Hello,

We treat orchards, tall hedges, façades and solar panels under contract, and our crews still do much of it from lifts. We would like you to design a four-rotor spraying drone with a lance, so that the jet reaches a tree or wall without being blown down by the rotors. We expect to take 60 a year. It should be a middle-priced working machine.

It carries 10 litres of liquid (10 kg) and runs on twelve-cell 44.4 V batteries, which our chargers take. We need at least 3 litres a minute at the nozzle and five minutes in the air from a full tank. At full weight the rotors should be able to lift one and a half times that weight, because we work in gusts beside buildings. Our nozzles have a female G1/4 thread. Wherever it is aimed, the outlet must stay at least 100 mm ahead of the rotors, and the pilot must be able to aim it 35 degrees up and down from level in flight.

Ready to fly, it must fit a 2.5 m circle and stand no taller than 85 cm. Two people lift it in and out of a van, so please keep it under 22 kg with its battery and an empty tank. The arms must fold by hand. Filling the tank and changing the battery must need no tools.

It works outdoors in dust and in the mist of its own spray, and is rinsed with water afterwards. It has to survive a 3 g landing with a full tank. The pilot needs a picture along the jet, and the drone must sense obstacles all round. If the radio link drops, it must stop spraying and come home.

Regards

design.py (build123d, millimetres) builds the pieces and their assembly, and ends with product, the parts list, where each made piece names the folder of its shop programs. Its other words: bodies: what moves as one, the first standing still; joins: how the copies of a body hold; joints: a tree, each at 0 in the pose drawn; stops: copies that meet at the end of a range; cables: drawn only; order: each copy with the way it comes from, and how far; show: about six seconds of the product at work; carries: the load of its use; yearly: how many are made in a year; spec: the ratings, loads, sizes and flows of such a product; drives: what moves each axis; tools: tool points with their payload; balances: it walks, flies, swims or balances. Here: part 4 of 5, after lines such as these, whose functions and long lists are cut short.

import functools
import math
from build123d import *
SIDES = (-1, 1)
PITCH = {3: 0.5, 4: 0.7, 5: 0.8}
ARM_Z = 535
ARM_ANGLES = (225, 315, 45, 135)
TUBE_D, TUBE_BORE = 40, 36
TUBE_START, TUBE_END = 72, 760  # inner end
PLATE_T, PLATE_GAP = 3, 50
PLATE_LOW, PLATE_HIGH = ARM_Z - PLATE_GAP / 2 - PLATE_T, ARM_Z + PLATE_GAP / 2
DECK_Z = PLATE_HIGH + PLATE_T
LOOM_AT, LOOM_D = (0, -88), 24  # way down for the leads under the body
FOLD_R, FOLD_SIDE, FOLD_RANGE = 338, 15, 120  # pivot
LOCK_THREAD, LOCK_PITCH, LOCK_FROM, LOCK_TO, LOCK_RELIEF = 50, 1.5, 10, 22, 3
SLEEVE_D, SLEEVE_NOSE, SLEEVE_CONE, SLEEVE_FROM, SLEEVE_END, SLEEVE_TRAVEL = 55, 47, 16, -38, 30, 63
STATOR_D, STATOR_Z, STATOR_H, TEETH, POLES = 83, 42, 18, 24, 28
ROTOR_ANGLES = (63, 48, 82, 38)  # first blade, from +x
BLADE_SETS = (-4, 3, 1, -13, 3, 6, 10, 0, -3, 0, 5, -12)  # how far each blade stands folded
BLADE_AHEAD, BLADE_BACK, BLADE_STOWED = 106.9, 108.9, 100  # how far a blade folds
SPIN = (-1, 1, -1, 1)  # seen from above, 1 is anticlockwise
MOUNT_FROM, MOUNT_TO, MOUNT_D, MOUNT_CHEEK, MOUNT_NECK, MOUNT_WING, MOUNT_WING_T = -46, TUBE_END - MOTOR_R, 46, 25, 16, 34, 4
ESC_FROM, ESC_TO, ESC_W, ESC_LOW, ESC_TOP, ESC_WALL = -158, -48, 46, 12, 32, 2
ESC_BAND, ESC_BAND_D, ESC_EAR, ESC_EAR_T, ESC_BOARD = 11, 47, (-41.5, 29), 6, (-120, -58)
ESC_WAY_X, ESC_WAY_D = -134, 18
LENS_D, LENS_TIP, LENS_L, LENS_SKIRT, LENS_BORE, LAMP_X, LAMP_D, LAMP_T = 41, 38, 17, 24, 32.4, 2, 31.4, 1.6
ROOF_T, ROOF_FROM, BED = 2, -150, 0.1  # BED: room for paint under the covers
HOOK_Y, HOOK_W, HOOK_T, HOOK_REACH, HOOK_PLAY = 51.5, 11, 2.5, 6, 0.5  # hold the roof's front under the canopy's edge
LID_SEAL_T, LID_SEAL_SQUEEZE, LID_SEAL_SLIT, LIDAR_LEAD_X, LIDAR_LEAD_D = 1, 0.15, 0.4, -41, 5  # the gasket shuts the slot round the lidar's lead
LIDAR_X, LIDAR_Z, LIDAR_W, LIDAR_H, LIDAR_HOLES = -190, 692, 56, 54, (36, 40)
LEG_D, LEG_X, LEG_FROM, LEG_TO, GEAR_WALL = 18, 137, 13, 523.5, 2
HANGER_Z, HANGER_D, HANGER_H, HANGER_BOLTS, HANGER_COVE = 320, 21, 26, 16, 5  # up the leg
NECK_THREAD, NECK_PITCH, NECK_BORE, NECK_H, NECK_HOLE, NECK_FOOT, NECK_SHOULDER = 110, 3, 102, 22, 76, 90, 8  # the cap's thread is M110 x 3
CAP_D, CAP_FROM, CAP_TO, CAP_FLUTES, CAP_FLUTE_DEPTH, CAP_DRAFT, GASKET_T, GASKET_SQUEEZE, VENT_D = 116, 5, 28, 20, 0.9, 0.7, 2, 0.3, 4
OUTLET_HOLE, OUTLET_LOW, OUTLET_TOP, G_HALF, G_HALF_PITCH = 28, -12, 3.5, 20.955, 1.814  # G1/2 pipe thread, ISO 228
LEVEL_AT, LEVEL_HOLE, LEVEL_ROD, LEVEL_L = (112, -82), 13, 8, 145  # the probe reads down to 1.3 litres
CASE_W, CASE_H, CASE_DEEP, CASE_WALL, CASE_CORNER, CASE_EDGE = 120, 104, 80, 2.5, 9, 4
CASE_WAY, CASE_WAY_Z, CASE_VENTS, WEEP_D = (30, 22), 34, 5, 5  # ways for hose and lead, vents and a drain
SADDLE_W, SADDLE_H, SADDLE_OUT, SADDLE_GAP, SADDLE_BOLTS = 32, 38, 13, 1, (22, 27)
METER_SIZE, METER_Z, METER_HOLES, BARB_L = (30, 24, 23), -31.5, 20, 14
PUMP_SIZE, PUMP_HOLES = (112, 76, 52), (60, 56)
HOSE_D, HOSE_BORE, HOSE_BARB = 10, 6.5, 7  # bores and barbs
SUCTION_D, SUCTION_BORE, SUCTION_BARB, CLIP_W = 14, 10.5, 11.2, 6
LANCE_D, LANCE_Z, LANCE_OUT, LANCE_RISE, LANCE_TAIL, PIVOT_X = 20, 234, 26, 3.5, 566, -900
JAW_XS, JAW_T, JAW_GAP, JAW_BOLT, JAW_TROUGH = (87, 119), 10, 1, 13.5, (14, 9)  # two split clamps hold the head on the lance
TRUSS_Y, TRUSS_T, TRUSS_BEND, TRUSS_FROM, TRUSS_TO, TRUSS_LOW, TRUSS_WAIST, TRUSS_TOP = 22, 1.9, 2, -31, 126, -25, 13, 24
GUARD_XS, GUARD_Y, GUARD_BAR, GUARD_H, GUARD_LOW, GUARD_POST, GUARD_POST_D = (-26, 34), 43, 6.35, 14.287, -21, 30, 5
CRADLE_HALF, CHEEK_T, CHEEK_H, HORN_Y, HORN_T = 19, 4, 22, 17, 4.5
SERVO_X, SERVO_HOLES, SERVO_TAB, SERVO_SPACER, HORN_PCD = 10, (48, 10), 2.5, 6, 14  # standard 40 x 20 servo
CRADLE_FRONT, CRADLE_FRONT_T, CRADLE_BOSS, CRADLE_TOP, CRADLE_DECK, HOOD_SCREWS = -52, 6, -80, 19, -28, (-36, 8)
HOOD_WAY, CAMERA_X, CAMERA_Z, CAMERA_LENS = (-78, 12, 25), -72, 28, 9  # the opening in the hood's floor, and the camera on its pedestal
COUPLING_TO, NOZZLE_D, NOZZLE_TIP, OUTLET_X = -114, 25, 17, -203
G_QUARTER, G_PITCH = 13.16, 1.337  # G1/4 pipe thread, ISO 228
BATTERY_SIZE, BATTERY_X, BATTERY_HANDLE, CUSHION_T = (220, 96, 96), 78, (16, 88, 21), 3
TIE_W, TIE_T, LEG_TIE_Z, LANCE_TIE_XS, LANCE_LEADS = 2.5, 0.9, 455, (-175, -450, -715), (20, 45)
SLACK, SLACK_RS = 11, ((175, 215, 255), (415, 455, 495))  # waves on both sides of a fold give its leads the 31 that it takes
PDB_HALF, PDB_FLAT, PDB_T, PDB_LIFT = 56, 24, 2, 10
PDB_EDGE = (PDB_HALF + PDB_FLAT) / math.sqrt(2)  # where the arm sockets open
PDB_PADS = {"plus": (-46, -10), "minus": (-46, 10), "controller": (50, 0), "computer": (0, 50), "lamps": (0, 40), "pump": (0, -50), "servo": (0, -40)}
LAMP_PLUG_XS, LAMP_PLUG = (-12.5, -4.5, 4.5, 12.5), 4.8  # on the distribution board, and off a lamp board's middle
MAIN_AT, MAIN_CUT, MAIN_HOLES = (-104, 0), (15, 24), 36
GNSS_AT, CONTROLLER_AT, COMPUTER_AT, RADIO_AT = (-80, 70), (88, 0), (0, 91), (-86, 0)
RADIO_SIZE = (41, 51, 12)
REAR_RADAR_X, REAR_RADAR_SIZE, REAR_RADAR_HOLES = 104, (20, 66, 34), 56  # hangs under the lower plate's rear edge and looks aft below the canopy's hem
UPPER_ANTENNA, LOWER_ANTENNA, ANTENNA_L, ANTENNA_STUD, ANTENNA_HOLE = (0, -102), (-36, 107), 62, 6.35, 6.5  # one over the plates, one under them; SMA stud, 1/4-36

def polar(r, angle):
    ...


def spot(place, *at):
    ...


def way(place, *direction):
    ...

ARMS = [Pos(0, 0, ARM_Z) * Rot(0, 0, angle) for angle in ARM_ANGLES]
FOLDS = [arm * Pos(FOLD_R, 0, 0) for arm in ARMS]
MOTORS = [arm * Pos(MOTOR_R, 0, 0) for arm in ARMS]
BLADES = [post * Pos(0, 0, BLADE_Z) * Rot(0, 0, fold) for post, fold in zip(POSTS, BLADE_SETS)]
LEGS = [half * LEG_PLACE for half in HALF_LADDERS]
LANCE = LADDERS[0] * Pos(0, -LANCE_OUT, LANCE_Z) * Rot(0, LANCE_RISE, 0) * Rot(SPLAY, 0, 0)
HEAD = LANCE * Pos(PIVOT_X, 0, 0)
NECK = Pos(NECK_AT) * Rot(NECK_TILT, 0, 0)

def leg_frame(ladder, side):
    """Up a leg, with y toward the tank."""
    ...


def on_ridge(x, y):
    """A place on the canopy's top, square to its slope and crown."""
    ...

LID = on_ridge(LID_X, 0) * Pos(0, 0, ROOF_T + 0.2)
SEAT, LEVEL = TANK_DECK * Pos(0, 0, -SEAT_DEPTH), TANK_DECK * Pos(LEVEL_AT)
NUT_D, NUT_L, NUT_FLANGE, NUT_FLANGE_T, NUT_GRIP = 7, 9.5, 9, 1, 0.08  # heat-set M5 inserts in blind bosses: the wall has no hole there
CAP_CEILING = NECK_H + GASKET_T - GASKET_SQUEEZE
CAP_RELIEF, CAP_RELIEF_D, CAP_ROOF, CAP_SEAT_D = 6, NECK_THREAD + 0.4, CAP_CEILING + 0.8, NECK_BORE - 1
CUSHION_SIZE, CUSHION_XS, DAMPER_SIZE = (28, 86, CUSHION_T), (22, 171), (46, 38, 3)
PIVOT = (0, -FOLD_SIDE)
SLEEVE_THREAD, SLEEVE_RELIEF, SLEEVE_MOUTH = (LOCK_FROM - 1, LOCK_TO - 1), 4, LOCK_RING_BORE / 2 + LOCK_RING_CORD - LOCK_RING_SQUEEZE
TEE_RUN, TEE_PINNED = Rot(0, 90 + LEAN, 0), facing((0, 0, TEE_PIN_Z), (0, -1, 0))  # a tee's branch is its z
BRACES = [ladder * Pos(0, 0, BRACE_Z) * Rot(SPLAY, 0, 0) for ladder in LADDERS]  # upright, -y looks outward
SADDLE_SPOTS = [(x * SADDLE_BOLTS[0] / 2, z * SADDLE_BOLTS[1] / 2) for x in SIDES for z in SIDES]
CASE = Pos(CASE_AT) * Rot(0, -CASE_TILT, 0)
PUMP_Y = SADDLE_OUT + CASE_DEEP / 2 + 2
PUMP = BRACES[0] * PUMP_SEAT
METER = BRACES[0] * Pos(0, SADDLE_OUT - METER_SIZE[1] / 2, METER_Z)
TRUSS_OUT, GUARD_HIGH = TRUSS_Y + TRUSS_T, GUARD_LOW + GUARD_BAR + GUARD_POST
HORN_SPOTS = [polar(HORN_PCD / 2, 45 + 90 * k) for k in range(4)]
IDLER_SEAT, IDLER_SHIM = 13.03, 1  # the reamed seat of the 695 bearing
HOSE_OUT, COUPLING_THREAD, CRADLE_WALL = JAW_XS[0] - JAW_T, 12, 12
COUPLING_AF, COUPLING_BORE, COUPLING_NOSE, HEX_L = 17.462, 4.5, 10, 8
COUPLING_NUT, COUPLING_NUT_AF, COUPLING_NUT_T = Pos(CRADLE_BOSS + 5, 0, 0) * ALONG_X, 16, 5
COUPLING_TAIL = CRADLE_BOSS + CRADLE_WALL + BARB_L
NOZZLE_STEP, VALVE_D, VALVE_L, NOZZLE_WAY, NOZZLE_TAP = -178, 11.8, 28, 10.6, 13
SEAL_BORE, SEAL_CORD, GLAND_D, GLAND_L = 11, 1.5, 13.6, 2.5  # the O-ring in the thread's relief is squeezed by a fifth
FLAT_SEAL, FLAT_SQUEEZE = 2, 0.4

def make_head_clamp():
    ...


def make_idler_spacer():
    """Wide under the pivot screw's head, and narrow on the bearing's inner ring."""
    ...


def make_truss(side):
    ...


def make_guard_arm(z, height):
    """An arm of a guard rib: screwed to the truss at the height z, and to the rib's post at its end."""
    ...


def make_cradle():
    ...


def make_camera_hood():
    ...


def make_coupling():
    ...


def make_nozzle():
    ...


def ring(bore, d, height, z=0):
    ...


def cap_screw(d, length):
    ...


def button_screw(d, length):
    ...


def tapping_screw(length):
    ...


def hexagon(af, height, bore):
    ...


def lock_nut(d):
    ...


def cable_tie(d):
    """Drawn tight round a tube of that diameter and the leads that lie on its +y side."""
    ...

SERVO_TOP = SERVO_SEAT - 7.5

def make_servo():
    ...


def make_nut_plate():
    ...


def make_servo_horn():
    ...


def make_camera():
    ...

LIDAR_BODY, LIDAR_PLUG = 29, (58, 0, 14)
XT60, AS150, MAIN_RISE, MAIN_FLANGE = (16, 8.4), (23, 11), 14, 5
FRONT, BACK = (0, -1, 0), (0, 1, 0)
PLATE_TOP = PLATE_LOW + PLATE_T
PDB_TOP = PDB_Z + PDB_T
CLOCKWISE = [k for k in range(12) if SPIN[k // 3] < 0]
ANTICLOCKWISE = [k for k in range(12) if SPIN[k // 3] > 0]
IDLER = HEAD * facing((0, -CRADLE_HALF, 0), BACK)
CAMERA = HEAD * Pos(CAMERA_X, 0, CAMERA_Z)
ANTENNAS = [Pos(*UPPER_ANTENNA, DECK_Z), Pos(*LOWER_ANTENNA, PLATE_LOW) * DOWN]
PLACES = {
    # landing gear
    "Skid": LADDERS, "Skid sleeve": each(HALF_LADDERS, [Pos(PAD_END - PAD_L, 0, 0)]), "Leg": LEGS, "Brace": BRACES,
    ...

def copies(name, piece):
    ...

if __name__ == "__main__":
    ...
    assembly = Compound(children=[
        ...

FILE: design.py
        *copies("Leg tie", cable_tie(LEG_D)),  # Leg tie
        *copies("Lance tie", cable_tie(LANCE_D)),  # Lance tie
        *copies("Head clamp", make_head_clamp()),  # Head clamp
        *copies("Near truss", make_truss(-1)),  # Near truss
        *copies("Far truss", make_truss(1)),  # Far truss
        *copies("Head bolt", cap_screw(4, 60)),  # Head bolt
        *copies("Head nut", lock_nut(4)),  # Head nut
        *copies("Upper guard arm", make_guard_arm(GUARD_HIGH, GUARD_H)),  # Upper guard arm
        *copies("Lower guard arm", make_guard_arm(GUARD_LOW, GUARD_BAR)),  # Lower guard arm
        *copies("Guard post", ring(3, GUARD_POST_D, GUARD_POST)),  # Guard post
        *copies("Guard screw", button_screw(3, 8)),  # Guard screw
        *copies("Upper post screw", button_screw(3, 20)),  # Upper post screw
        *copies("Lower post screw", button_screw(3, 12)),  # Lower post screw
        *copies("Servo", make_servo()),  # Servo
        *copies("Servo horn", make_servo_horn()),  # Servo horn
        *copies("Servo screw", button_screw(3, 16)),  # Servo screw
        *copies("Servo spacer", ring(3.2, 6, SERVO_SPACER)),  # Servo spacer
        *copies("Nut plate", make_nut_plate()),  # Nut plate
        *copies("Cradle", make_cradle()),  # Cradle
        *copies("Horn screw", button_screw(3, 8)),  # Horn screw
        *copies("Idler outer", ring(7.7, 13, 4)),  # Idler outer
        *copies("Idler inner", ring(5, 7.6, 4)),  # Idler inner
        *copies("Idler spacer", make_idler_spacer()),  # Idler spacer
        *copies("Idler shim", ring(5.1, 7, IDLER_SHIM)),  # Idler shim
        *copies("Idler screw", button_screw(5, 16)),  # Idler screw
        *copies("Idler nut", lock_nut(5)),  # Idler nut
        *copies("Camera", make_camera()),  # Camera
        *copies("Camera hood", make_camera_hood()),  # Camera hood
        *copies("Hood screw", tapping_screw(9.5)),  # Hood screw
        *copies("Coupling", make_coupling()),  # Coupling
        *copies("Coupling nut", hexagon(COUPLING_NUT_AF, COUPLING_NUT_T, COUPLING_THREAD)),  # Coupling nut
        *copies("Nozzle", make_nozzle()),  # Nozzle
        *copies("Nozzle seal", Torus((SEAL_BORE + SEAL_CORD) / 2, SEAL_CORD / 2)),  # Nozzle seal
        *copies("Valve seal", ring(5, VALVE_D - 0.3, FLAT_SEAL)),  # Valve seal
        *copies("Check valve", ring(5, VALVE_D - 0.2, VALVE_L)),  # Check valve
    ])


# ---------------------------------------------------------------- product
def names(name, share=0, of=1):
    """The copies of a piece; with share and of, those of one arm, leg or ladder."""
    count = len(PLACES[name]) // of
    return [f"{name}-{share * count + k + 1}" for k in range(count)]


def one(name, k=0):
    return f"{name}-{k + 1}"


def blade(k):
    return one("Blade CW", CLOCKWISE.index(k)) if k in CLOCKWISE else one("Blade CCW", ANTICLOCKWISE.index(k))


def place_of(copy):
    name, _, number = copy.rpartition("-")
    return PLACES[name][int(number) - 1]


def listed(vector):
    return [round(v, 5) for v in vector]


def put(some, travel, side=(0, 0, 1)):
    """Steps that bring copies in from that side of their own coordinates; those that come the same way share a step."""
    steps = {}
    for copy in [some] if isinstance(some, str) else some:
        steps.setdefault(tuple(listed(way(place_of(copy), *side))), []).append(copy)
    return [{"put": together, "from": list(heading), "travel": travel} for heading, together in steps.items()]


def fit(name, travel, side=(0, 0, 1), share=0, of=1):
    return put(names(name, share, of), travel, side)


def first(copy):
    return [{"put": [copy]}]


def group(name, steps, frame, side, travel):
    """Built aside, then brought in from that side of a frame."""
    return [{"group": name, "steps": steps}, {"put": ["@" + name], "from": listed(way(frame, *side)), "travel": travel}]


UP, BELOW, OUTBOARD, INBOARD = (0, 0, 1), (0, 0, -1), (1, 0, 0), (-1, 0, 0)
WORLD = Location()
LEG_SOCKETS = ["Leg socket A-1", "Leg socket B-1", "Leg socket A-2", "Leg socket B-2"]
LEG_ARMS = (1, 0, 3, 2)  # the arm over each leg


def along_leg(copy, leg, travel):
    return [{"put": [copy], "from": listed(way(LEGS[leg], *UP)), "travel": travel}]


def ladder_steps(k):
    legs = (2 * k, 2 * k + 1)
    steps = first(one("Skid", k)) + fit("Skid tee", 130, way(TEE_RUN, *UP), k, 4) + fit("Skid sleeve", 90, OUTBOARD, k, 2)
    steps += along_leg(one("Leg", legs[0]), legs[0], 40)
    brace = first(one("Brace", k)) + fit("Skid tee", 40, BELOW, 2 + k, 4) + fit("Tee liner", 40, UP, k, 2)
    steps += group(f"brace {k + 1}", brace, LEGS[legs[0]], UP, 360) + along_leg(one("Leg", legs[1]), legs[1], 210)
    for leg in legs:
        if k == 0:
            clamp = ("Rear lance clamp-1", "Front lance clamp-1")[leg]
            steps += group(f"lance clamp {leg + 1}", first(clamp) + put(one("Lance insert", 1 - leg), 10), LEGS[leg], UP, 320)
        steps += along_leg(one("Tank hanger", leg), leg, 230) + group(f"socket {leg + 1}", first(LEG_SOCKETS[leg]) + fit("Socket dowel", 10, UP, LEG_ARMS[leg], 4), LEGS[leg], UP, 50)
        steps += fit("Leg pin", 30, UP, leg, 4) + fit("Tee washer", 3, UP, leg, 4) + fit("Tee bolt", 22, UP, leg, 4) + fit("Tee nut", 9, UP, leg, 4)
        steps += fit("Hanger bolt", 16, UP, leg, 4) + fit("Hanger nut", 7, UP, leg, 4)
    return steps + (fit("Collar washer", 3) + fit("Collar bolt", 22) + fit("Collar nut", 9) if k == 0 else [])


def tank_steps():
    strainer = first("Strainer-1") + fit("Strainer seal", 42)
    return (first("Tank-1") + fit("Tank nut", 16) + fit("Filler neck", 8) + fit("Outlet", 8, BELOW) + group("strainer", strainer, WORLD, BELOW, 42) + fit("Probe grommet", 8) + fit("Level probe", LEVEL_L + 7)
            + fit("Deck rail", 5) + fit("Deck stop", 5) + fit("Rail screw", 14))


def motor_steps(k):
    bell = first(one("Motor bell", k)) + put(one("Motor shaft", k), 50) + put(one("Magnet ring", k), 40, BELOW) + put(one("Shaft spacer", k), 40, BELOW)
    bearings = [{"put": [one("Bearing outer", 2 * k + j), one("Bearing inner", 2 * k + j)], "from": side, "travel": 15} for j, side in enumerate((BELOW, UP))]
    return (first(one("Motor base", k)) + bearings[:1] + put(one("Bearing spacer", k), 30) + put(one("Bearing spring", k), 10) + bearings[1:] + put(one("Stator", k), 25) + group(f"bell {k + 1}", bell, WORLD, UP, 40)
            + put(one("Thrust washer", k), 8) + put(one("Thrust screw", k), 16))


def arm_steps(k):
    own = lambda name, travel, side=UP: fit(name, travel, side, k, 4)
    knuckle = first(one("Fold knuckle", k)) + own("Fold bush", 36) + own("Fold washer", 20) + own("Lock ring", 35, BELOW) + own("Outer tube", 72, OUTBOARD) + own("Knuckle rivet", 9)
    lamp = first(one("Lamp lens", k)) + own("Lamp board", 30, BELOW)
    sink = first(one("Heat sink", k)) + own("Speed controller", 5, BELOW)
    return (first(one("Fold root", k)) + own("Inner tube", 72, INBOARD) + own("Root rivet", 9) + group(f"outer arm {k + 1}", knuckle, ARMS[k], OUTBOARD, 20) + own("Fold pin", 45)
            + own("Lock sleeve", 305, INBOARD) + own("Controller case", 210, OUTBOARD) + own("Band rivet", 11) + own("Arm grommet", 20) + own("Motor mount", 95, OUTBOARD) + own("Mount pin", 10)
            + group(f"lamp {k + 1}", lamp, ARMS[k], OUTBOARD, 28) + own("Lens screw", 12) + own("Keel bolt", 27) + own("Keel nut", 10) + own("Fairing screw", 12)
            + group(f"motor {k + 1}", motor_steps(k), WORLD, UP, 20) + own("Base screw", 12) + group(f"controller {k + 1}", sink, WORLD, UP, 17) + own("Sink screw", 11))


def rotor_steps(k):
    own = lambda name, travel: fit(name, travel, UP, k, 4)
    blades = [step for j in range(3 * k, 3 * k + 3) for step in group(f"blade {j + 1}", first(one("Eye bush", j)) + put(blade(j), 10), WORLD, UP, 12)]
    return (own("Hub", 6) + own("Hub screw", 12) + own("Blade washer", 12) + blades + own("Wave washer", 4) + own("Hub plate", 4) + own("Blade screw", 14))


def guard_steps(k):
    own = lambda name, travel, side=UP: fit(name, travel, side, k, 2)
    return own("Lower guard arm", 5, BACK) + own("Upper guard arm", 5, BACK) + own("Guard screw", 10) + own("Guard post", 10, BACK) + own("Lower post screw", 14) + own("Upper post screw", 22)


def head_steps():
    """The hose is clipped to the coupling on the bench; its free end is then fed back through the frame and the lance to the flow meter."""
    cradle = (first("Cradle-1") + [{"put": ["Idler outer-1", "Idler inner-1"], "from": listed(way(IDLER, *BELOW)), "travel": 8}] + fit("Coupling nut", 100) + fit("Coupling", 30, INBOARD)
              + fit("Hose end", 90) + [{"put": ["Hose clip-4"], "in_place": "opened"}] + fit("Nozzle seal", 12, BELOW) + group("nozzle", first("Nozzle-1") + fit("Check valve", 44) + fit("Valve seal", 14), HEAD, INBOARD, 14)
              + fit("Camera", 5) + [{"put": ["Camera hood-1"], "path": [listed(way(HEAD, -12, 0, 0)), listed(way(HEAD, 0, 0, 35))]}] + fit("Hood screw", 11))
    servo = fit("Servo screw", 18) + fit("Servo spacer", 16) + [{"put": ["Servo-1", "Servo horn-1"], "from": listed(way(HEAD, *BACK)), "travel": 40}] + fit("Nut plate", 5)
    frame = first("Far truss-1") + servo + guard_steps(1) + group("cradle", cradle, HEAD, FRONT, 20) + fit("Horn screw", 9) + put(names("Head clamp")[:2], 20, FRONT) + fit("Idler spacer", 5, BELOW)
    return (frame + group("near truss", first("Near truss-1") + guard_steps(0), HEAD, FRONT, 25) + fit("Head bolt", 62) + put(names("Head clamp")[2:], 36) + fit("Head nut", 12)
            + fit("Idler screw", 18) + fit("Idler shim", 9) + fit("Idler nut", 8))


def canopy_steps():
    nose = first("Nose deck-1") + [{"put": ["Lidar-1", "Lidar dome-1"], "from": UP, "travel": 5}] + fit("Lidar screw", 10)
    nuts = [{"put": [nut], "path": [listed(way(place_of(nut), 0, 0, 9)), [170, 0, -40], [0, 0, -140]]} for nut in names("Deck nut")]
    return (first("Left canopy-1") + fit("Front bracket", 60, BACK) + fit("Rear bracket", 60, BACK) + fit("Right canopy", 60, BACK) + fit("Canopy magnet", 6)
            + group("nose", nose, WORLD, UP, 10) + fit("Deck screw", 11) + nuts)


ORDER = [
    {"group": "near ladder", "steps": ladder_steps(0)}, {"put": ["@near ladder"]},
    *group("tank", tank_steps(), WORLD, BACK, 200), *fit("Tank washer", 3, UP, 0, 2), *fit("Tank screw", 16, UP, 0, 2),
    *group("far ladder", ladder_steps(1), WORLD, BACK, 120), *fit("Tank washer", 3, UP, 1, 2), *fit("Tank screw", 16, UP, 1, 2),
    *group("lower deck", first("Lower plate-1") + fit("Loom grommet", 7) + fit("Spacer", 5) + fit("Spacer screw", 12) + fit("Pillar", 5) + put(names("Pillar screw")[:4], 8)
           + group("board", first("Distribution board-1") + fit("Arm socket", 5, (0, 1, 0)), WORLD, UP, 45) + put(names("Pillar screw")[4:], 8)
           + fit("Rear radar", 5, BELOW) + fit("Rear radar screw", 10) + fit("Damping pad", 5) + fit("Flight controller", 5) + fit("Computer", 5) + fit("Radio", 5) + put("Antenna-2", 10) + put("Antenna nut-2", 7), WORLD, UP, 20),
    *fit("Root clamp", 55), *fit("Arm plug", 10),
    *group("top deck", first("Top plate-1") + fit("Tray nut", 4) + fit("Satellite receiver", 5) + put("Antenna-1", 10) + put("Antenna nut-1", 7), WORLD, UP, 20),
    *fit("Clamp washer", 3), *fit("Clamp bolt", 68),  # run in loose, and tightened when the arms are in and clocked
    *fit("Main socket", 22, BACK), *fit("Socket screw", 16), *fit("Socket nut", 8),
    *(step for k in range(4) for step in group(f"arm {k + 1}", arm_steps(k), ARMS[k], OUTBOARD, 65) + put(one("Clocking screw", k), 12)),
    *fit("Saddle", 12, FRONT), *put(names("Saddle bolt")[:4], 38),
    *group("pump", first("Pump case-1") + fit("Flow meter", 5, FRONT) + fit("Meter screw", 10), WORLD, BACK, 12), *fit("Saddle nut", CASE_DEEP + 5), *fit("Pump", 90, BACK), *fit("Pump screw", 12),
    *fit("Height radar", 12, BACK), *put(names("Saddle bolt")[4:], 38), *fit("Compass", 4),
    *fit("Lance", 710, INBOARD), *fit("Lance washer", 4), *fit("Lance screw", 20), *group("head", head_steps(), HEAD, INBOARD, 48),
    *({"put": [hose_copy], "in_place": "threaded"} for hose_copy in ("Suction tube-1", "Link tube-1", "Pressure hose-1")),
    *({"put": [clip], "in_place": "opened"} for clip in names("Suction clip") + names("Hose clip")[:3]),
    *({"put": [tie], "in_place": "tied"} for tie in names("Leg tie") + names("Lance tie")),
    *group("canopy", canopy_steps(), WORLD, UP, 180), *fit("Canopy screw", 14),
    *group("tray", first("Battery tray-1") + fit("Battery cushion", 36), WORLD, UP, 160), *fit("Tray screw", 14),
    *fit("Battery", 150), *({"put": [strap], "in_place": "threaded"} for strap in names("Battery strap")), *fit("Battery plug", 140),  # the straps come open in the tray's slots and are closed here
    {"group": "roof", "steps": first("Roof-1") + fit("Roof magnet", 6, BELOW) + fit("Side pane", 12, FRONT) + fit("Lid gasket", 5) + fit("Service lid", 5) + fit("Lid screw", 11)},
    {"put": ["@roof"], "turn": {"at": listed(on_ridge(ROOF_FROM, 0).position), "axis": BACK, "angle": -4}, "path": [listed(way(LID, HOOK_REACH + 2, 0, 0)), [0, 0, 100]]},
    *(step for k in range(4) for step in rotor_steps(k)),
    *group("cap", first("Filler cap-1") + fit("Cap gasket", 20, BELOW) + fit("Vent valve", 14), NECK, UP, 22),
]

ARM_PIECES = ["Fold knuckle", "Fold bush", "Fold washer", "Lock ring", "Knuckle rivet", "Outer tube", "Motor mount", "Keel bolt", "Keel nut", "Mount pin", "Lens screw", "Lamp lens", "Lamp board", "Controller case", "Speed controller",
              "Heat sink", "Band rivet", "Arm grommet", "Sink screw", "Fairing screw", "Motor base", "Stator", "Base screw", "Bearing outer", "Bearing spring"]
ROTOR_PIECES = ["Bearing inner", "Bearing spacer", "Motor bell", "Magnet ring", "Motor shaft", "Shaft spacer", "Thrust washer", "Thrust screw", "Hub", "Hub screw", "Hub plate", "Blade washer", "Wave washer", "Blade screw"]
CRADLE_PIECES = ["Cradle", "Servo horn", "Horn screw", "Idler outer", "Camera", "Camera hood", "Hood screw", "Coupling", "Coupling nut", "Nozzle", "Nozzle seal", "Valve seal", "Check valve", "Hose end"]
BODIES = {
    "frame": ["Lower plate-1"],
    **{f"arm {k + 1}": [copy for name in ARM_PIECES for copy in names(name, k, 4)] for k in range(4)},
    **{f"sleeve {k + 1}": [one("Lock sleeve", k)] for k in range(4)},
    **{f"rotor {k + 1}": [copy for name in ROTOR_PIECES for copy in names(name, k, 4)] for k in range(4)},
    **{f"blade {k + 1}": [blade(k), one("Eye bush", k)] for k in range(12)},
    "cradle": [copy for name in CRADLE_PIECES for copy in names(name)] + ["Hose clip-4"],
    "cap": ["Filler cap-1", "Cap gasket-1", "Vent valve-1"],
}


def joined(some, others, how):
    """Joins each copy of a piece to the copy of another piece on the same arm, leg or ladder."""
    some, others = (names(n) if isinstance(n, str) else n for n in (some, others))
    return [[copy, others[k * len(others) // len(some)], how] for k, copy in enumerate(some)]


CANOPY = ["Left canopy-1", "Right canopy-1"]
FOOT_TEES, BRACE_TEES = (names("Skid tee", k, 2) for k in range(2))
JOINS = [
    # Neck and outlet are spin-welded; the magnets hold the roof's tail, and its hooks the front
    *joined(FOOT_TEES, "Skid", "glue"), *joined("Skid sleeve", "Skid", "glue"), *joined(FOOT_TEES, "Leg", "clamp"),
    *joined(BRACE_TEES, "Brace", "clamp"), *joined(BRACE_TEES, "Tee liner", "glue"), *joined("Tee liner", "Leg", "glue"),
    *(join for k, pinned in enumerate(("Leg", "Leg", "Brace")) for join in joined(names("Leg pin")[k::3], pinned, "press")),
    *joined("Tank hanger", "Leg", "clamp"), *joined(LEG_SOCKETS, "Leg", "glue"), *joined(["Rear lance clamp-1", "Front lance clamp-1"], names("Leg")[:2], "clamp"),
    *joined(["Rear lance clamp-1", "Front lance clamp-1"], "Lance", "clamp"), *joined("Lance insert", ["Front lance clamp-1", "Rear lance clamp-1"], "press"), *joined("Saddle", "Brace", "clamp"),
    *joined(["Filler neck-1", "Outlet-1"], "Tank", "weld"), *joined("Vent valve", "Filler cap", "press"), *joined("Tank nut", "Tank", "press"), *joined("Probe grommet", "Tank", "press"), *joined("Level probe", "Probe grommet", "press"),
    *joined(["Strainer-1", "Pump-1"], "Suction tube", "press"), *joined(["Pump-1", "Flow meter-1"], "Link tube", "press"), *joined("Flow meter", "Pressure hose", "press"), *joined("Coupling", "Hose end", "press"),
    *joined("Suction clip", "Suction tube", "clamp"), *joined("Hose clip", ["Link tube-1", "Link tube-1", "Pressure hose-1", "Hose end-1"], "clamp"),
    *joined("Root clamp", "Inner tube", "clamp"), *joined("Fold root", "Inner tube", "glue"), *joined("Fold knuckle", "Outer tube", "glue"), *joined("Root rivet", "Fold root", "crimp"), *joined("Knuckle rivet", "Fold knuckle", "crimp"),
    *joined("Fold pin", "Fold root", "press"), *joined("Fold bush", "Fold knuckle", "press"), *joined("Motor mount", "Outer tube", "clamp"),
    *joined("Band rivet", "Outer tube", "crimp"), *joined("Band rivet", "Controller case", "crimp"), *joined("Lamp board", "Lamp lens", "glue"), *joined("Speed controller", "Heat sink", "glue"),
    *joined("Stator", "Motor base", "glue"), *joined(names("Bearing outer")[::2], "Motor base", "press"), *joined(names("Bearing outer")[1::2], "Motor base", "glue"),
    *joined("Magnet ring", "Motor bell", "press"), *joined("Motor shaft", "Motor bell", "press"), *joined("Bearing inner", "Motor shaft", "press"),
    *joined("Arm socket", "Distribution board", "solder"), *joined("Arm plug", "Arm socket", "press"), *joined("Battery plug", "Main socket", "press"),
    *joined(["Damping pad-1", "Computer-1", "Radio-1"], "Lower plate", "glue"), *joined("Flight controller", "Damping pad", "glue"), *joined("Compass", "Height radar", "glue"),
    *joined("Satellite receiver", "Top plate", "glue"), *joined("Battery cushion", "Battery tray", "glue"), *joined("Tray nut", "Top plate", "press"),
    *joined("Socket dowel", [LEG_SOCKETS[k] for k in LEG_ARMS], "press"), *([blade(k), one("Eye bush", k), "overmould"] for k in range(12)),
    *joined("Battery strap", "Battery", "tie"), *joined("Leg tie", names("Leg")[:3], "tie"), *joined("Lance tie", "Lance", "tie"), *joined("Loom grommet", "Lower plate", "press"), *joined("Arm grommet", "Controller case", "press"),
    *joined("Left canopy", "Right canopy", "glue"), *(join for half in CANOPY for join in joined(["Front bracket-1", "Rear bracket-1"], [half], "glue")),
    *joined("Canopy magnet", 2 * CANOPY, "glue"), *joined("Roof magnet", "Roof", "glue"), *joined("Canopy magnet", "Roof magnet", "magnet"), *joined("Side pane", "Roof", "glue"),
    *joined("Head clamp", "Lance", "clamp"), *joined("Idler outer", "Cradle", "glue"), *joined("Camera", "Cradle", "glue"),
    # Medium thread-locker on the screws that turn or shake and have no lock nut; the other screws in tapped metal get it too and aren't listed
    *joined("Thrust screw", "Motor shaft", "glue"), *joined("Hub screw", "Motor bell", "glue"), *joined("Blade screw", "Hub", "glue"), *joined("Base screw", "Motor base", "glue"),
    *joined("Mount pin", "Motor mount", "glue"), *joined("Clamp bolt", [LEG_SOCKETS[k] for k in LEG_ARMS], "glue"), *joined("Horn screw", "Servo horn", "glue"),
]

UNLOCKED = 360 * SLEEVE_TRAVEL / LOCK_PITCH


def stowed(k, heading):
    """Joint values that fold a rotor's blades together and point them that way from its arm."""
    turn = (heading - ROTOR_ANGLES[k] + ARM_ANGLES[k]) * SPIN[k] % 360
    return {f"rotor {k + 1}": turn, **{f"blade {3 * k + j + 1}": fold - BLADE_SETS[3 * k + j] for j, fold in enumerate((0, -BLADE_STOWED, BLADE_STOWED))}}


def blade_range(k):
    return sorted(SPIN[k // 3] * fold - BLADE_SETS[k] for fold in (BLADE_AHEAD, -BLADE_BACK))


def joint(name, kind, on, moves, place, axis, **more):
    return {"name": name, "type": kind, "on": on, "moves": moves, "at": listed(place.position), "axis": listed(way(place, *axis)), **more}


JOINTS = [
    *(joint(f"lock {k + 1}", "screw", "frame", f"sleeve {k + 1}", FOLDS[k], INBOARD, pitch=LOCK_PITCH, range=[0, UNLOCKED], comes_out=True) for k in range(4)),
    *(joint(f"fold {k + 1}", "hinge", "frame", f"arm {k + 1}", FOLDS[k] * Pos(PIVOT), BELOW, range=[0, FOLD_RANGE], after={f"lock {k + 1}": UNLOCKED, **stowed(k, 90), **stowed((k - 1) % 4, 0)},
            holds_by=[one("Fold washer", 2 * k), one("Fold root", k)]) for k in range(4)),
    *(joint(f"rotor {k + 1}", "hinge", f"arm {k + 1}", f"rotor {k + 1}", MOTORS[k] * Pos(0, 0, STATOR_Z), (0, 0, SPIN[k])) for k in range(4)),
    *(joint(f"blade {k + 1}", "hinge", f"rotor {k // 3 + 1}", f"blade {k + 1}", BLADES[k], UP, range=blade_range(k), holds_by=[one("Wave washer", k), blade(k)]) for k in range(12)),
    joint("nozzle pitch", "hinge", "frame", "cradle", HEAD, BACK, range=[-45, 45]),
    joint("cap", "screw", "frame", "cap", NECK, UP, pitch=NECK_PITCH, range=[0, 2160], comes_out=True),
]


def lead(d, finish, *stations):
    """A cable through stations of (body, frame, point, heading), the last two in that frame."""
    return {"d": d, "finish": finish, "through": [[body, listed(spot(frame, *point)), listed(way(frame, *heading).normalized())] for body, frame, point, heading in stations]}


def fixed(point, heading, frame=WORLD):
    return "frame", frame, point, heading


def board_plug(name, x=0):
    """Leaves a socket of the distribution board upward."""
    return fixed((PDB_PADS[name][0] + x, PDB_PADS[name][1], PDB_TOP + 1), UP)


CONTROLLER_TOP = PLATE_TOP + DAMPER_SIZE[2] + 16
RADIO_TOP = PLATE_TOP + RADIO_SIZE[2]
RED, BLACK, WHITE = "red rubber", "black rubber", "white rubber"


def into_controller(x, y):
    return fixed((CONTROLLER_AT[0] + x, CONTROLLER_AT[1] + y, CONTROLLER_TOP), BELOW)


def backward(stations):
    return [(body, frame, point, tuple(-v for v in heading)) for body, frame, point, heading in reversed(stations)]


def arm_leads(k):
    arm, body, motor = ARMS[k], f"arm {k + 1}", MOTORS[k]
    waves = lambda owner, radii, y, z: [(owner, arm, (r, y, z + SLACK * (-1) ** j), OUTBOARD) for j, r in enumerate(radii)]
    through_fold = lambda y, z: [*waves("frame", SLACK_RS[0], y, z), fixed((FOLD_R - 30, y, z), OUTBOARD, arm), (body, arm, (FOLD_R + 30, y, z), OUTBOARD), *waves(body, SLACK_RS[1], y, z)]
    rising = lambda y: [(body, motor, (ESC_WAY_X - 45, y, 1), OUTBOARD), (body, motor, (ESC_WAY_X, y, TUBE_D / 2 - 1), (1, 0, 1.5)), (body, motor, (ESC_BOARD[0], y, ESC_TOP - 5), OUTBOARD)]
    plug_z, over = PDB_TOP + XT60[1] / 2 - ARM_Z, 11 + k
    mouth = lambda y, z: fixed((TUBE_START, y, z), OUTBOARD, arm)
    power = [lead(4, finish, fixed((PDB_EDGE + 12, y, plug_z), OUTBOARD, arm), fixed((140, y, 0), OUTBOARD, arm), *through_fold(y, 0), *rising(y)) for y, finish in ((-4.2, RED), (4.2, BLACK))]
    across = (way(arm, 1, 0, 0) * 30).X, (way(arm, 1, 0, 0) * 30).Y
    signal = lead(2.5, WHITE, *backward([into_controller(-18, (-9, -3, 3, 9)[k])]), fixed((52, (-9, -3, 3, 9)[k], ARM_Z + over), INBOARD),
                  fixed((across[0] * 1.1, across[1] * 0.8, ARM_Z + over), (across[0] - 30, across[1], 0)), mouth(0, 9), fixed((140, 0, 0), OUTBOARD, arm), *through_fold(0, 0), *rising(0))
    lamp = lead(2, BLACK, board_plug("lamps", LAMP_PLUG_XS[(1, 2, 3, 0)[k]]), fixed((across[0] * 0.5, PDB_PADS["lamps"][1] - 12 + (across[1] > 0) * 10, ARM_Z + 5), (across[0], across[1] - 20, 0)), mouth(0, 2),
                fixed((140, 0, -LAMP_PLUG), OUTBOARD, arm), *through_fold(0, -LAMP_PLUG), (body, motor, (ESC_WAY_X - 45, 0, -LAMP_PLUG), OUTBOARD),
                (body, motor, (MOUNT_TO + LAMP_X - LAMP_T, 0, -LAMP_PLUG), OUTBOARD))
    phases = [lead(3, BLACK, (body, motor, (ESC_BOARD[1], y, ESC_TOP - 4), OUTBOARD), (body, motor, (-46, y, ESC_TOP - 4), OUTBOARD), (body, motor, (-35.5, y, STATOR_Z - 3.5), UP)) for y in (-3.2, 0, 3.2)]
    braid = lead(14, "black fabric", fixed((FOLD_R - 30, 0, 0), OUTBOARD, arm), (body, arm, (FOLD_R + 30, 0, 0), OUTBOARD))  # a braided sleeve keeps the leads off the fold's edges
    return [*power, signal, lamp, braid, *phases]


def leg_run(ladder, side, y, end):
    """Down the back of a leg, round its hanger, to that height; y sets leads side by side."""
    frame, beside = leg_frame(ladder, side), side * y / 1.2
    run = [fixed((beside, 11.5, LEG_TIE_Z), BELOW, frame)]
    if end > HANGER_Z:
        return run
    out, back = side * (10 + y / 3), 13.5 - y
    round_hanger = [fixed((out, back, HANGER_Z + up), BELOW, frame) for up in (16, -16)]
    return [*run, fixed((beside, 11.5, 375), BELOW, frame), *round_hanger, fixed((out, back, end), (0, 0.3, -1), frame)]


def down_leg(side, y, end):
    """From the lower plate's opening, close under the plate, to a near leg and down it; side 1 is the rear leg."""
    x, loom_y = LOOM_AT
    under_plate = [fixed((x + side * 4, loom_y + y, PLATE_TOP + 6), BELOW), fixed((x + side * 24, loom_y + 6 + y, PLATE_LOW - 14), (side, 0.3, -0.3)), fixed((x + side * 50, loom_y + 10 + y, PLATE_LOW - 34), (side * 0.7, 0, -1))]
    return under_plate + leg_run(0, side, y, end)


def along_lance(turn):
    """Tied to the far side of the lance, as far as the head."""
    y, z = polar(LANCE_D / 2 + 1.6, turn)
    return [fixed((x, y, z), INBOARD, LANCE) for x in LANCE_TIE_XS]


# An arm's loom is drawn outward through tube and fold, and ends in single 4 mm bullet plugs at the controller. The phase wires are soldered: motor and controller are changed as one.
# Supply rails, all from the 12-cell pack (44.4 V, 16 Ah, 400 A; 300 A fuse) through the anti-spark plug, which is the isolator; 130 A in a loaded hover, 150 A rated, 243 A peak:
#   44.4 V, 37.5 A rated and 60 A peak an arm, at which its controller limits it: XT60 sockets, 4 mm2 pairs to the four speed controllers, three phase wires on to each stator
#   44.4 V, 1.4 A behind a 3 A fuse: pump, with its own driver; its loom also carries the pulse-width signal
#   12 V, 2.2 A: computer, and through it lidar, camera and radio; the four lamp boards
#   7.4 V, 2 A rated and 3 A peak behind a 3 A fuse: nozzle servo, with its own current-limiting driver and position sensor
#   5 V, 1.5 A: flight controller, and through it satellite receiver, rear radar, height radar with the compass behind it, flow meter and level probe
# The flight controller sends each speed controller its throttle, and reads its current back, by a white lead. It does not arm with more than 10 litres on the level probe.
# Loss of link stops only the pump: the drone hovers, then flies home and lands on satellite receiver and height radar, as it does on a low pack.
# Only the transmitter's guarded stop switch cuts the motors. The pack's protection board warns in flight and never opens the supply.
CABLES = [
    *(lead(6, finish, fixed((BATTERY_X - BATTERY_SIZE[0] / 2, side * 16, 628), INBOARD), fixed((-80, side * 11, 630), INBOARD), fixed((MAIN_AT[0], side * 6, DECK_Z + MAIN_RISE + 24), BELOW)) for side, finish in zip(SIDES, (RED, BLACK))),
    *(lead(6, finish, fixed((MAIN_AT[0], side * 6, DECK_Z - MAIN_RISE), BELOW), fixed((-77, side * 8, PDB_TOP + 5), OUTBOARD), fixed((*PDB_PADS[pad], PDB_TOP + 3), OUTBOARD)) for side, finish, pad in zip(SIDES, (RED, BLACK), ("plus", "minus"))),
    *(cable for k in range(4) for cable in arm_leads(k)),
    lead(3, BLACK, board_plug("controller"), fixed((64, 0, 553), OUTBOARD), into_controller(-8, 0)),
    lead(3, BLACK, board_plug("computer"), fixed((0, 64, 548), BACK), fixed((0, 78, PLATE_TOP + 20), BELOW)),
    lead(3, BLACK, fixed((16, 78, PLATE_TOP + 20), UP), fixed((16, 55, 553), FRONT), fixed((45, 14, 553), OUTBOARD), into_controller(0, 14)),
    lead(2.5, BLACK, fixed((RADIO_AT[0] + 8, -20, RADIO_TOP), UP), fixed((-55, -19, 553), OUTBOARD), fixed((55, -16, 553), OUTBOARD), into_controller(0, -14)),
    lead(3, BLACK, fixed((RADIO_AT[0] + 8, 18, RADIO_TOP), UP), fixed((-52, 17, 548), OUTBOARD), fixed((-20, 44, 548), (0.4, 1, 0)), fixed((-16, 80, PLATE_TOP + 20), BELOW)),
    lead(2, BLACK, fixed((RADIO_AT[0], -20, RADIO_TOP), UP), fixed((-55, -22, 549), OUTBOARD), fixed((-20, -48, 548), (0.3, -1, 0)), fixed((-12, -92, 540), (0.6, -1, 0)), fixed((0, 0, -PLATE_T - 5), UP, ANTENNAS[0])),
    lead(2, BLACK, fixed((RADIO_AT[0], 18, RADIO_TOP), UP), fixed((-54, 20, 544), OUTBOARD), fixed((-23, 44, 543), (0.2, 1, 0)), fixed((-30, 92, 537), (-0.3, 1, -0.3)), fixed((0, 0, -PLATE_T - 5), UP, ANTENNAS[1])),
    # These two leads come in round the top plate's edge, each with a drip loop
    lead(2.5, BLACK, fixed((GNSS_AT[0] + 14, GNSS_AT[1], DECK_Z + 93), BELOW), fixed((-52, 88, 590), (0.5, 0.6, -1)), fixed((-22, 123, 560), BELOW), fixed((-16, 114, 541), FRONT), fixed((-12, 60, 555), (0.3, -1, 0)),
         fixed((45, 8, 556), OUTBOARD), into_controller(8, 5)),
    lead(LIDAR_LEAD_D, BLACK, fixed(LIDAR_PLUG, OUTBOARD, PLACES["Lidar"][0]), fixed((LIDAR_LEAD_X, 0, 0), BELOW, LID), fixed((-122, 22, 640), BELOW), fixed((-130, 26, 560), BELOW), fixed((-114, 26, 531), OUTBOARD),
         fixed((-84, 24, 538), OUTBOARD), fixed((-56, 24, 553), OUTBOARD), fixed((-24, 40, 553), (0.4, 1, -0.3)), fixed((-18, COMPUTER_AT[1] - 21, 526), BACK)),

    lead(4, BLACK, board_plug("pump"), fixed((2, -68, 545), FRONT), *down_leg(1, 0, 270), fixed((CASE_W / 2, PUMP_Y, CASE_WAY_Z), (-1, 0, -0.6), BRACES[0] * CASE), fixed((40, 0, PUMP_SIZE[2] - 0.5), BELOW, PUMP)),
    lead(2.5, BLACK, fixed((METER_SIZE[0] / 2, 0, 0), OUTBOARD, METER), fixed((62, -196, 168), OUTBOARD), fixed((80, -170, 172), BACK), *backward(down_leg(1, 4.5, 270)), fixed((8, -60, 540), BACK), fixed((50, -20, 546), OUTBOARD), into_controller(8, -14)),
    lead(2.5, BLACK, fixed((0, 0, 9), UP, LEVEL), fixed((92, -92, 421), (-1, -0.4, 0.1)), *backward(down_leg(1, -4.5, LEG_TO)), fixed((4, -62, 536), BACK), fixed((50, -24, 550), OUTBOARD), into_controller(16, -14)),
    lead(2.5, BLACK, fixed((0, SADDLE_OUT + 20, 21), UP, BRACES[1]), fixed((75, 30, 36), OUTBOARD, BRACES[1]), *backward(leg_run(1, 1, 0, 270)), fixed((-40, 70, PLATE_LOW - 22), (0.6, -0.6, 0.6)),
         fixed((-6, -55, PLATE_LOW - 12), FRONT), fixed((-2, -81, PLATE_LOW + 2), UP), fixed((-4, -62, 536), BACK), fixed((50, -12, 542), OUTBOARD), into_controller(16, -6)),
    lead(2.5, BLACK, fixed((0, 0, 9), UP, PLACES["Compass"][0]), fixed((14, 6, 20), OUTBOARD, PLACES["Compass"][0]), fixed((28, 10, 0), BELOW, PLACES["Compass"][0])),
    # The rear radar's lead comes in round the lower plate's edge
    lead(2.5, BLACK, fixed((REAR_RADAR_X - 2, -REAR_RADAR_SIZE[1] / 2, PLATE_LOW - 17), FRONT), fixed((112, -45, PLATE_LOW - 16), (1, 0.2, 0.4)), fixed((124, -38, PLATE_LOW + 1), UP),
         fixed((118, -16, 544), (-0.35, 1, 0)), into_controller(20, 8)),
    lead(3, BLACK, board_plug("servo"), fixed((-3, -62, 549), FRONT), *down_leg(-1, 0, 275), *along_lance(LANCE_LEADS[0]), fixed((TRUSS_TO, TRUSS_OUT + 3, -2), INBOARD, HEAD),
         fixed((JAW_XS[0], TRUSS_OUT + 3, -2), INBOARD, HEAD), fixed((SERVO_X + 20, SERVO_TOP + 30, 0), INBOARD, HEAD)),
    # The camera's lead lies in the clamps' troughs and crosses the pivot beside the hose, on its axis
    lead(3, BLACK, fixed((-8, 78, PLATE_TOP + 20), UP), fixed((-8, 50, 551), FRONT), fixed((-6, -66, 553), FRONT), *down_leg(-1, 4.5, 275), *along_lance(LANCE_LEADS[1]),
         *(fixed((x, 2, TRUSS_TOP - 6), INBOARD, HEAD) for x in (TRUSS_TO, HOSE_OUT)), fixed((36, 8.5, -5), INBOARD, HEAD), fixed((14, 8.5, -3), (-1, 0, 0.2), HEAD), ("cradle", HEAD, (-12, 8, 7), (-1, -0.1, 1)),
         ("cradle", HEAD, (HOOD_SCREWS[0], 0, CAMERA_Z + 2), (-1, 0, 0.5)), ("cradle", CAMERA, (11, 0, 8), INBOARD)),
    lead(HOSE_D, BLACK, fixed((HOSE_OUT, 0, 0), INBOARD, HEAD), fixed((34, 0, -5), INBOARD, HEAD), ("cradle", HEAD, (CRADLE_DECK, 0, 0), INBOARD), ("cradle", HEAD, (COUPLING_TAIL + 3, 0, 0), INBOARD)),
]


def thread(male, d, pitch, start, end):
    return {"male": male, "d": d, "pitch": pitch, "from": list(start), "to": list(end)}


def tapped(d, mouths, depth):
    """Tapped holes of a bought unit; depth is the way from each mouth to its floor."""
    return [thread(False, d, PITCH[d], mouth, Vector(mouth) + Vector(depth)) for mouth in mouths]


def made(folder, material, finish, **more):
    return {"folder": folder, "material": material, "finish": finish, **more}


def unit(name, finish, grams, **more):
    return {"bought": name, "finish": finish, "grams": grams, **more}


def standard(name, finish="stainless steel"):
    return {"bought": name, "finish": finish}


TUBING, LAMINATE, ALUMINIUM, STRONG, SHEET = "G10 laminate", "phenolic laminate", "aluminium 6061-T6", "aluminium 7075-T6", "aluminium 5052-H32"
YELLOW, CARBON, ANODISED, NYLON, DARK = "#f4c41c paint", "#26272a plastic", "#232427 anodised", "black plastic", "blackened steel"
MOTOR_KIT = "frameless outrunner motor 8318, 100 rpm/V, 48 V, 40 A lasting and 65 A for a minute"
SERVO = "waterproof brushless servo 40 x 20, 7.4 V 15 W, 1 N m an ampere, its driver limited to 3 A and off after 3 s of stall, steel gears, with disc horn"
LIDAR = "360 degree lidar 12 V 7 W"
MOTOR_BEARING = "sealed ball bearing 6901-2RS C3, 12 x 24 x 6"
IDLER_BEARING = "sealed ball bearing 695-2RS, 5 x 13 x 4, stainless"
SMA_PITCH = 25.4 / 36

PIECES = {
    "Left canopy": made("left_canopy", "ABS", YELLOW),
    "Right canopy": made("right_canopy", "ABS", YELLOW),
    "Front bracket": made("front_bracket", "PA12", NYLON),
    "Rear bracket": made("rear_bracket", "PA12", NYLON),
    "Roof": made("roof", "PA12", "#b4b9c2 paint"),
    "Nose deck": made("nose_deck", "PA12", "#303236 paint"),
    "Service lid": made("service_lid", "ABS", "#62666c plastic"),
    "Lid gasket": made("lid_gasket", "rubber EPDM", "black rubber"),
    "Side pane": made("side_pane", "acrylic", "#15171c plastic"),
    "Canopy magnet": {"bought": "MAGNET 10x2"},
    "Roof magnet": {"bought": "MAGNET 10x1"},
    "Lid screw": standard("TAPPING 2.9x9.5", DARK),
    "Deck screw": standard("ISO7380 M3x10", DARK),
    "Deck nut": standard("ISO10511 M3"),
    "Canopy screw": standard("ISO7380 M4x12"),
    "Lidar": unit(LIDAR, "aluminium", 190, threads=tapped(3, [(x * LIDAR_HOLES[0] / 2, y * LIDAR_HOLES[1] / 2, 0) for x in SIDES for y in SIDES], (0, 0, 6))),
    "Lidar dome": unit(LIDAR, "#5f86ad plastic", 30),
    "Lidar screw": standard("ISO4762 M3x8"),
    "Lower plate": made("lower_plate", LAMINATE, CARBON),
    "Top plate": made("top_plate", LAMINATE, CARBON),
    "Root clamp": made("root_clamp", ALUMINIUM, ANODISED),
    "Clamp washer": standard("ISO7089 M4"),
    "Clamp bolt": standard("ISO4762 M4x65"),
    "Clocking screw": standard("ISO4762 M4x10"),
    "Spacer": unit("aluminium hexagon spacer M4 x 50", "red anodised", 4, threads=tapped(4, [(0, 0, 0)], (0, 0, PLATE_GAP))),
    "Spacer screw": standard("ISO7380 M4x10"),
    "Loom grommet": unit("cable grommet 20 x 24, EPDM", "black rubber", 1.5, material="rubber EPDM"),
    "Pillar": unit("aluminium hexagon spacer M3 x 10", "red anodised", 0.5, threads=tapped(3, [(0, 0, 0)], (0, 0, PDB_LIFT))),
    "Pillar screw": standard("ISO7380 M3x6"),
    "Distribution board": made("distribution_board", "FR4", "green plastic"),
    "Arm socket": unit("XT60PW power socket, 60 A", "yellow plastic", 5),
    "Arm plug": unit("XT60 power plug, 60 A", "yellow plastic", 5),
    "Main socket": unit("AS150U anti-spark panel socket, 150 A, 300 A peak", "yellow plastic", 25),
    "Battery plug": unit("AS150U anti-spark plug, 150 A, 300 A peak", "yellow plastic", 20),
    "Socket screw": standard("ISO4762 M3x14"),
    "Socket nut": standard("ISO10511 M3"),
    "Damping pad": made("damping_pad", "foam", "dark grey plastic"),
    "Flight controller": unit("flight controller with gyros and barometer, 5 V 3 W", "aluminium", 60),
    "Computer": unit("onboard computer for lidar and camera, 12 V 8 W", "aluminium", 70),
    "Radio": unit("radio air unit 2.4 GHz for control, telemetry and video, two antenna sockets, 12 V 4 W", NYLON, 35),
    "Antenna": unit("stub dipole antenna 2.4 GHz on an SMA panel socket", NYLON, 8, threads=[thread(True, ANTENNA_STUD, SMA_PITCH, (0, 0, -PLATE_T - 5), (0, 0, 0))]),
    "Antenna nut": unit("SMA panel nut 1/4-36", "brass", 0.4, threads=[thread(False, ANTENNA_STUD, SMA_PITCH, (0, 0, 0), (0, 0, 2))]),
    "Satellite receiver": unit("satellite receiver on a mast, 5 V 0.5 W", "white plastic", 45),
    "Compass": unit("compass sensor, 5 V 0.1 W", NYLON, 8),
    "Rear radar": unit("sealed obstacle radar sensor 60 GHz, view 90 x 30 degrees, two M3 threads in its top, 5 V 1.5 W", NYLON, 60, threads=tapped(3, [(0, side * REAR_RADAR_HOLES / 2, 0) for side in SIDES], (0, 0, -6))),
    "Rear radar screw": standard("ISO7380 M3x8"),
    "Battery tray": made("battery_tray", "PA12", NYLON),
    "Tray nut": unit("broaching press nut M4 for laminate, knurled shank, stainless", "stainless steel", 0.9, threads=tapped(4, [(0, 0, -1.5)], (0, 0, 3.5))),
    "Tray screw": standard("ISO7380 M4x10"),
    "Battery cushion": made("battery_cushion", "foam", "dark grey plastic"),
    "Battery": unit("lithium polymer battery 12S 44.4 V 16 Ah 25 C with handle, protection board, 300 A fuse and thermistor", "#3a3f4a plastic", 4300),
    "Battery strap": unit("hook-and-loop battery strap 16 x 500", NYLON, 9, material="fabric"),
    "Inner tube": made("inner_tube", TUBING, CARBON),
    "Outer tube": made("outer_tube", TUBING, CARBON),
    "Fold root": made("fold_root", ALUMINIUM, ANODISED),
    "Fold knuckle": made("fold_knuckle", ALUMINIUM, ANODISED, threads=[thread(True, LOCK_THREAD, LOCK_PITCH, (LOCK_FROM, 0, 0), (LOCK_TO, 0, 0))]),
    "Lock sleeve": made("lock_sleeve", ALUMINIUM, ANODISED, threads=[thread(False, LOCK_THREAD, LOCK_PITCH, *((x, 0, 0) for x in SLEEVE_THREAD))]),
    "Fold pin": standard("ISO2338 6x30"),
    "Fold bush": unit("plain bush 6 x 8 x 18, sintered bronze", "bronze", 3, material="sintered bronze"),
    "Fold washer": unit("polyurethane friction washer 7.8 x 13 x 2, 90 Shore A", "black rubber", 0.2, material="TPU"),
    "Lock ring": {"bought": "ORING 47x2", "material": "rubber EPDM"},
    "Root rivet": unit("countersunk blind rivet ISO 15984 3.2 x 8, stainless", "stainless steel", 0.4),
    "Knuckle rivet": unit("countersunk blind rivet ISO 15984 3.2 x 8, stainless", "stainless steel", 0.4),
    "Motor mount": made("motor_mount", ALUMINIUM, ANODISED),
    "Keel bolt": standard("ISO4762 M4x22", DARK),
    "Keel nut": standard("ISO10511 M4", DARK),
    "Mount pin": standard("ISO7380 M4x8"),
    "Lens screw": standard("ISO4762 M3x10", DARK),
    "Lamp lens": made("lamp_lens", "PC", "clear"),
    "Lamp board": made("lamp_board", "FR4", "white plastic"),
    "Controller case": made("controller_case", "PA12", NYLON),
    "Speed controller": unit("potted motor driver board (speed controller) 14S, 80 A, its current limit set to 60 A", "green plastic", 55),
    "Heat sink": made("heat_sink", ALUMINIUM, ANODISED),
    "Band rivet": unit("dome-head blind rivet 3.2 x 9.5, black", DARK, 0.5),
    "Arm grommet": unit("cable grommet 15 x 18, EPDM", "black rubber", 1, material="rubber EPDM"),
    "Sink screw": standard("TAPPING 2.9x9.5", DARK),
    "Fairing screw": standard("ISO4762 M3x10", DARK),
    "Motor base": made("motor_base", ALUMINIUM, ANODISED),
    "Stator": unit(MOTOR_KIT, "copper", 340),
    "Magnet ring": unit(MOTOR_KIT, DARK, 150),
    "Base screw": standard("ISO4762 M4x10", DARK),
    "Bearing outer": {"bought": MOTOR_BEARING, "material": "bearing steel 100Cr6"},
    "Bearing inner": {"bought": MOTOR_BEARING, "material": "bearing steel 100Cr6"},
    "Bearing spring": unit("bearing preload wave washer 20 x 23.7, stainless, free height 2, 40 N at 1", "stainless steel", 0.3, material="stainless spring steel 301", flexible=True),
    "Bearing spacer": unit("spacer sleeve 12 x 15 x 18, stainless", "stainless steel", 8.5),
    "Motor bell": made("motor_bell", STRONG, ANODISED),
    "Motor shaft": made("motor_shaft", "stainless steel 303", "stainless steel"),
    "Shaft spacer": unit("spacer ring 12 x 15 x 6, stainless", "stainless steel", 2.9),
    "Thrust washer": unit("wide washer ISO 7093 M5, stainless", "stainless steel", 1.5),
    "Thrust screw": standard("ISO7380 M5x10"),
    "Hub": made("hub", STRONG, ANODISED),
    "Hub screw": standard("ISO4762 M4x10", DARK),
    "Hub plate": made("hub_plate", STRONG, ANODISED),
    "Blade washer": unit("nylon friction washer 10 x 22 x 1", NYLON, 0.3, material="PA6"),
    "Wave washer": unit("light wave washer 10.5 x 20, stainless, free height 1.6, 40 N at 0.6", "stainless steel", 0.5, material="stainless spring steel 301", flexible=True),
    "Blade screw": standard("ISO4762 M5x12", DARK),
    "Blade CW": made("blade_cw", "PA6-GF30", "#7d8187 plastic"),
    "Blade CCW": made("blade_ccw", "PA6-GF30", "#7d8187 plastic"),
    "Eye bush": unit("knurled moulding-in bush 10.1 x 15 x 10, brass", "brass", 8.2),
    "Leg socket A": made("leg_socket_a", ALUMINIUM, ANODISED),
    "Leg socket B": made("leg_socket_b", ALUMINIUM, ANODISED),
    "Socket dowel": standard("ISO2338 3x14"),
    "Leg": made("leg", TUBING, CARBON),
    "Skid": made("skid", TUBING, CARBON),
    "Brace": made("brace", TUBING, CARBON),
    "Skid sleeve": made("skid_sleeve", "foam", "#333438 rubber"),
    "Skid tee": made("skid_tee", "PA6-GF30", NYLON),
    "Tee liner": made("tee_liner", TUBING, CARBON),
    "Tee washer": standard("ISO7089 M3", DARK),
    "Tee bolt": standard("ISO4762 M3x16"),
    "Tee nut": standard("ISO10511 M3"),
    "Leg pin": unit("slotted spring pin ISO 8752 3 x 22, stainless", "stainless steel", 0.8),
    "Tank hanger": made("tank_hanger", ALUMINIUM, ANODISED),
    "Hanger bolt": standard("ISO4762 M3x14"),
    "Hanger nut": standard("ISO10511 M3"),
    "Front lance clamp": made("front_lance_clamp", "PA12", NYLON),
    "Rear lance clamp": made("rear_lance_clamp", "PA12", NYLON),
    "Collar washer": standard("ISO7089 M3", DARK),
    "Collar bolt": standard("ISO4762 M3x20"),
    "Collar nut": standard("ISO10511 M3"),
    "Lance insert": {"bought": "INSERT M5x7"},
    "Lance washer": standard("ISO7089 M5"),
    "Lance screw": standard("ISO4762 M5x20"),
    "Tank": made("tank", "HDPE", "#e6e8e8 plastic"),
    "Filler neck": made("filler_neck", "HDPE", "#e6e8e8 plastic", threads=[thread(True, NECK_THREAD, NECK_PITCH, (0, 0, NECK_SHOULDER), (0, 0, NECK_H))]),
    "Filler cap": unit("fluted tank cap M110 x 3 with a 4 mm vent port, black HDPE", "#303032 plastic", 50, material="HDPE", threads=[thread(False, NECK_THREAD, NECK_PITCH, (0, 0, CAP_FROM), (0, 0, CAP_CEILING - CAP_RELIEF))]),
    "Cap gasket": made("cap_gasket", "rubber EPDM", "black rubber"),
    "Outlet": made("outlet", "HDPE", "#e6e8e8 plastic", threads=[thread(False, G_HALF, G_HALF_PITCH, (0, 0, OUTLET_LOW), (0, 0, OUTLET_TOP))]),
    "Strainer": unit("screw-in suction strainer G1/2 with 11 mm swivel hose tail, 50 mesh, polypropylene", NYLON, 9, material="PP", threads=[thread(True, G_HALF, G_HALF_PITCH, (0, 0, OUTLET_LOW), (0, 0, 0))]),
    "Strainer seal": unit("flat sealing washer G1/2, 21 x 29 x 2, FKM", "black rubber", 1, material="rubber FKM"),
    "Vent valve": unit("duckbill vent valve 4 mm, EPDM", "black rubber", 0.2, material="rubber EPDM"),
    "Tank nut": unit("flanged heat-set insert M5 x 9.5, knurled, brass", "brass", 2, threads=tapped(5, [(0, 0, NUT_FLANGE_T)], (0, 0, -NUT_L - NUT_FLANGE_T))),
    "Tank washer": standard("ISO7089 M5", DARK),
    "Tank screw": standard("ISO4762 M5x12", DARK),
    "Level probe": unit("capacitive level probe, 5 V", NYLON, 18),
    "Probe grommet": unit("tank grommet 8 x 13, EPDM", "black rubber", 1, material="rubber EPDM"),
    "Deck rail": made("deck_rail", ALUMINIUM, ANODISED),
    "Deck stop": made("deck_stop", ALUMINIUM, ANODISED),
    "Rail screw": standard("ISO7380 M5x12"),
    "Saddle": made("saddle", ALUMINIUM, ANODISED),
    "Saddle bolt": standard("ISO4762 M3x35"),
    "Saddle nut": standard("ISO10511 M3"),
    "Pump case": made("pump_case", "PA12", NYLON),
    "Pump": unit("brushless diaphragm pump 48 V 60 W, 5 L/min open, working at 3.5 bar, with a built-in bypass valve that opens at 4 bar", NYLON, 388, threads=tapped(4, [(x * PUMP_HOLES[0] / 2, y * PUMP_HOLES[1] / 2, 0) for x in SIDES for y in SIDES], (0, 0, 8))),
    "Pump screw": standard("ISO7380 M4x8"),
    "Flow meter": unit("turbine flow meter 5 V, 0.3 to 6 L/min", NYLON, 25, threads=tapped(3, [(side * METER_HOLES / 2, METER_SIZE[1] / 2, 0) for side in SIDES], (0, -8, 0))),
    "Meter screw": standard("ISO7380 M3x8"),
    "Height radar": unit("height radar sensor 24 GHz, 5 V 1.5 W", NYLON, 110, threads=tapped(3, [(x, SADDLE_OUT, z) for x, z in SADDLE_SPOTS], (0, 11, 0))),
    "Suction tube": unit("clear silicone hose 14 x 10.5", "clear", 14, material="silicone", tube=SUCTION_D),
    "Link tube": unit("clear polyurethane hose 10 x 6.5, 8 bar", "clear", 20, material="TPU", tube=HOSE_D),
    "Pressure hose": unit("black polyurethane hose 10 x 6.5, 8 bar", "black rubber", 120, material="TPU", tube=HOSE_D),
    "Hose end": unit("black polyurethane hose 10 x 6.5, 8 bar, its end on the coupling", "black rubber", 1, material="TPU", tube=HOSE_D),
    "Suction clip": unit("spring band hose clamp 14, stainless, opened by hand", "stainless steel", 1.8),
    "Hose clip": unit("one-ear hose clamp 10, stainless band", "stainless steel", 1.2),
    "Lance": made("lance", TUBING, CARBON),
    "Leg tie": unit("cable tie 2.5 x 100, black", NYLON, 0.3, material="PA6"),
    "Lance tie": unit("cable tie 2.5 x 100, black", NYLON, 0.3, material="PA6"),
    "Head clamp": made("head_clamp", ALUMINIUM, ANODISED),
    "Near truss": made("near_truss", SHEET, ANODISED),
    "Far truss": made("far_truss", SHEET, ANODISED),
    "Head bolt": standard("ISO4762 M4x60"),
    "Head nut": standard("ISO10511 M4", DARK),
    "Upper guard arm": made("upper_guard_arm", ALUMINIUM, ANODISED),
    "Lower guard arm": made("lower_guard_arm", ALUMINIUM, ANODISED),
    "Guard post": unit("round aluminium spacer M3 x 30, 5 across", ANODISED, 1.1, threads=tapped(3, [(0, 0, 0)], (0, 0, GUARD_POST))),
    "Guard screw": standard("ISO7380 M3x8", DARK),
    "Upper post screw": standard("ISO7380 M3x20"),
    "Lower post screw": standard("ISO7380 M3x12", DARK),
    "Servo": unit(SERVO, NYLON, 72),
    "Servo horn": unit(SERVO, "aluminium", 6, threads=tapped(3, [(x, HORN_Y, z) for x, z in HORN_SPOTS], (0, HORN_T, 0))),
    "Servo screw": standard("ISO7380 M3x16", DARK),
    "Servo spacer": unit("spacer sleeve 3.2 x 6 x 6, aluminium", ANODISED, 0.3),
    "Nut plate": unit("servo nut plate, two M3 at 10, aluminium", DARK, 1, threads=tapped(3, [(0, side * SERVO_HOLES[1] / 2, 0) for side in SIDES], (0, 0, 4))),
    "Cradle": made("cradle", "PA12", NYLON),
    "Horn screw": standard("ISO7380 M3x8", DARK),
    "Idler outer": unit(IDLER_BEARING, "stainless steel", 1.6),
    "Idler inner": unit(IDLER_BEARING, "stainless steel", 0.8),
    "Idler spacer": unit("conical spacer 5 x 10 x 3, stainless", "stainless steel", 1.1),
    "Idler shim": unit("shim ring 5 x 7 x 1, stainless", "stainless steel", 0.15),
    "Idler screw": standard("ISO7380 M5x16", DARK),
    "Idler nut": standard("ISO7040 M5"),
    "Camera": unit("camera module 22 mm, 12 V 2 W", NYLON, 18),
    "Camera hood": made("camera_hood", "PA12", "#3a3c40 paint"),
    "Hood screw": standard("TAPPING 2.9x9.5"),
    "Coupling": made("coupling", "brass C360", "brass", threads=[thread(True, G_QUARTER, G_PITCH, (COUPLING_TO - COUPLING_NOSE, 0, 0), (COUPLING_TO - 2.5, 0, 0)), thread(True, COUPLING_THREAD, 1, (CRADLE_BOSS + 2.5, 0, 0), (CRADLE_BOSS + CRADLE_WALL, 0, 0))]),
    "Coupling nut": unit("thin brass nut M12 x 1", "brass", 4.5, threads=[thread(False, COUPLING_THREAD, 1, (0, 0, 0), (0, 0, COUPLING_NUT_T))]),
    "Nozzle": made("nozzle", "acetal (POM)", NYLON, threads=[thread(False, G_QUARTER, G_PITCH, (COUPLING_TO - GLAND_L, 0, 0), (COUPLING_TO - NOZZLE_TAP, 0, 0))]),
    "Nozzle seal": {"bought": "ORING 11x1.5", "material": "rubber FKM"},
    "Valve seal": unit("flat sealing washer 5 x 11.5 x 2, FKM", "black rubber", 0.3, material="rubber FKM"),
    "Check valve": unit("check valve cartridge with screen, opens at 0.7 bar", "blue plastic", 3, material="PP"),
}
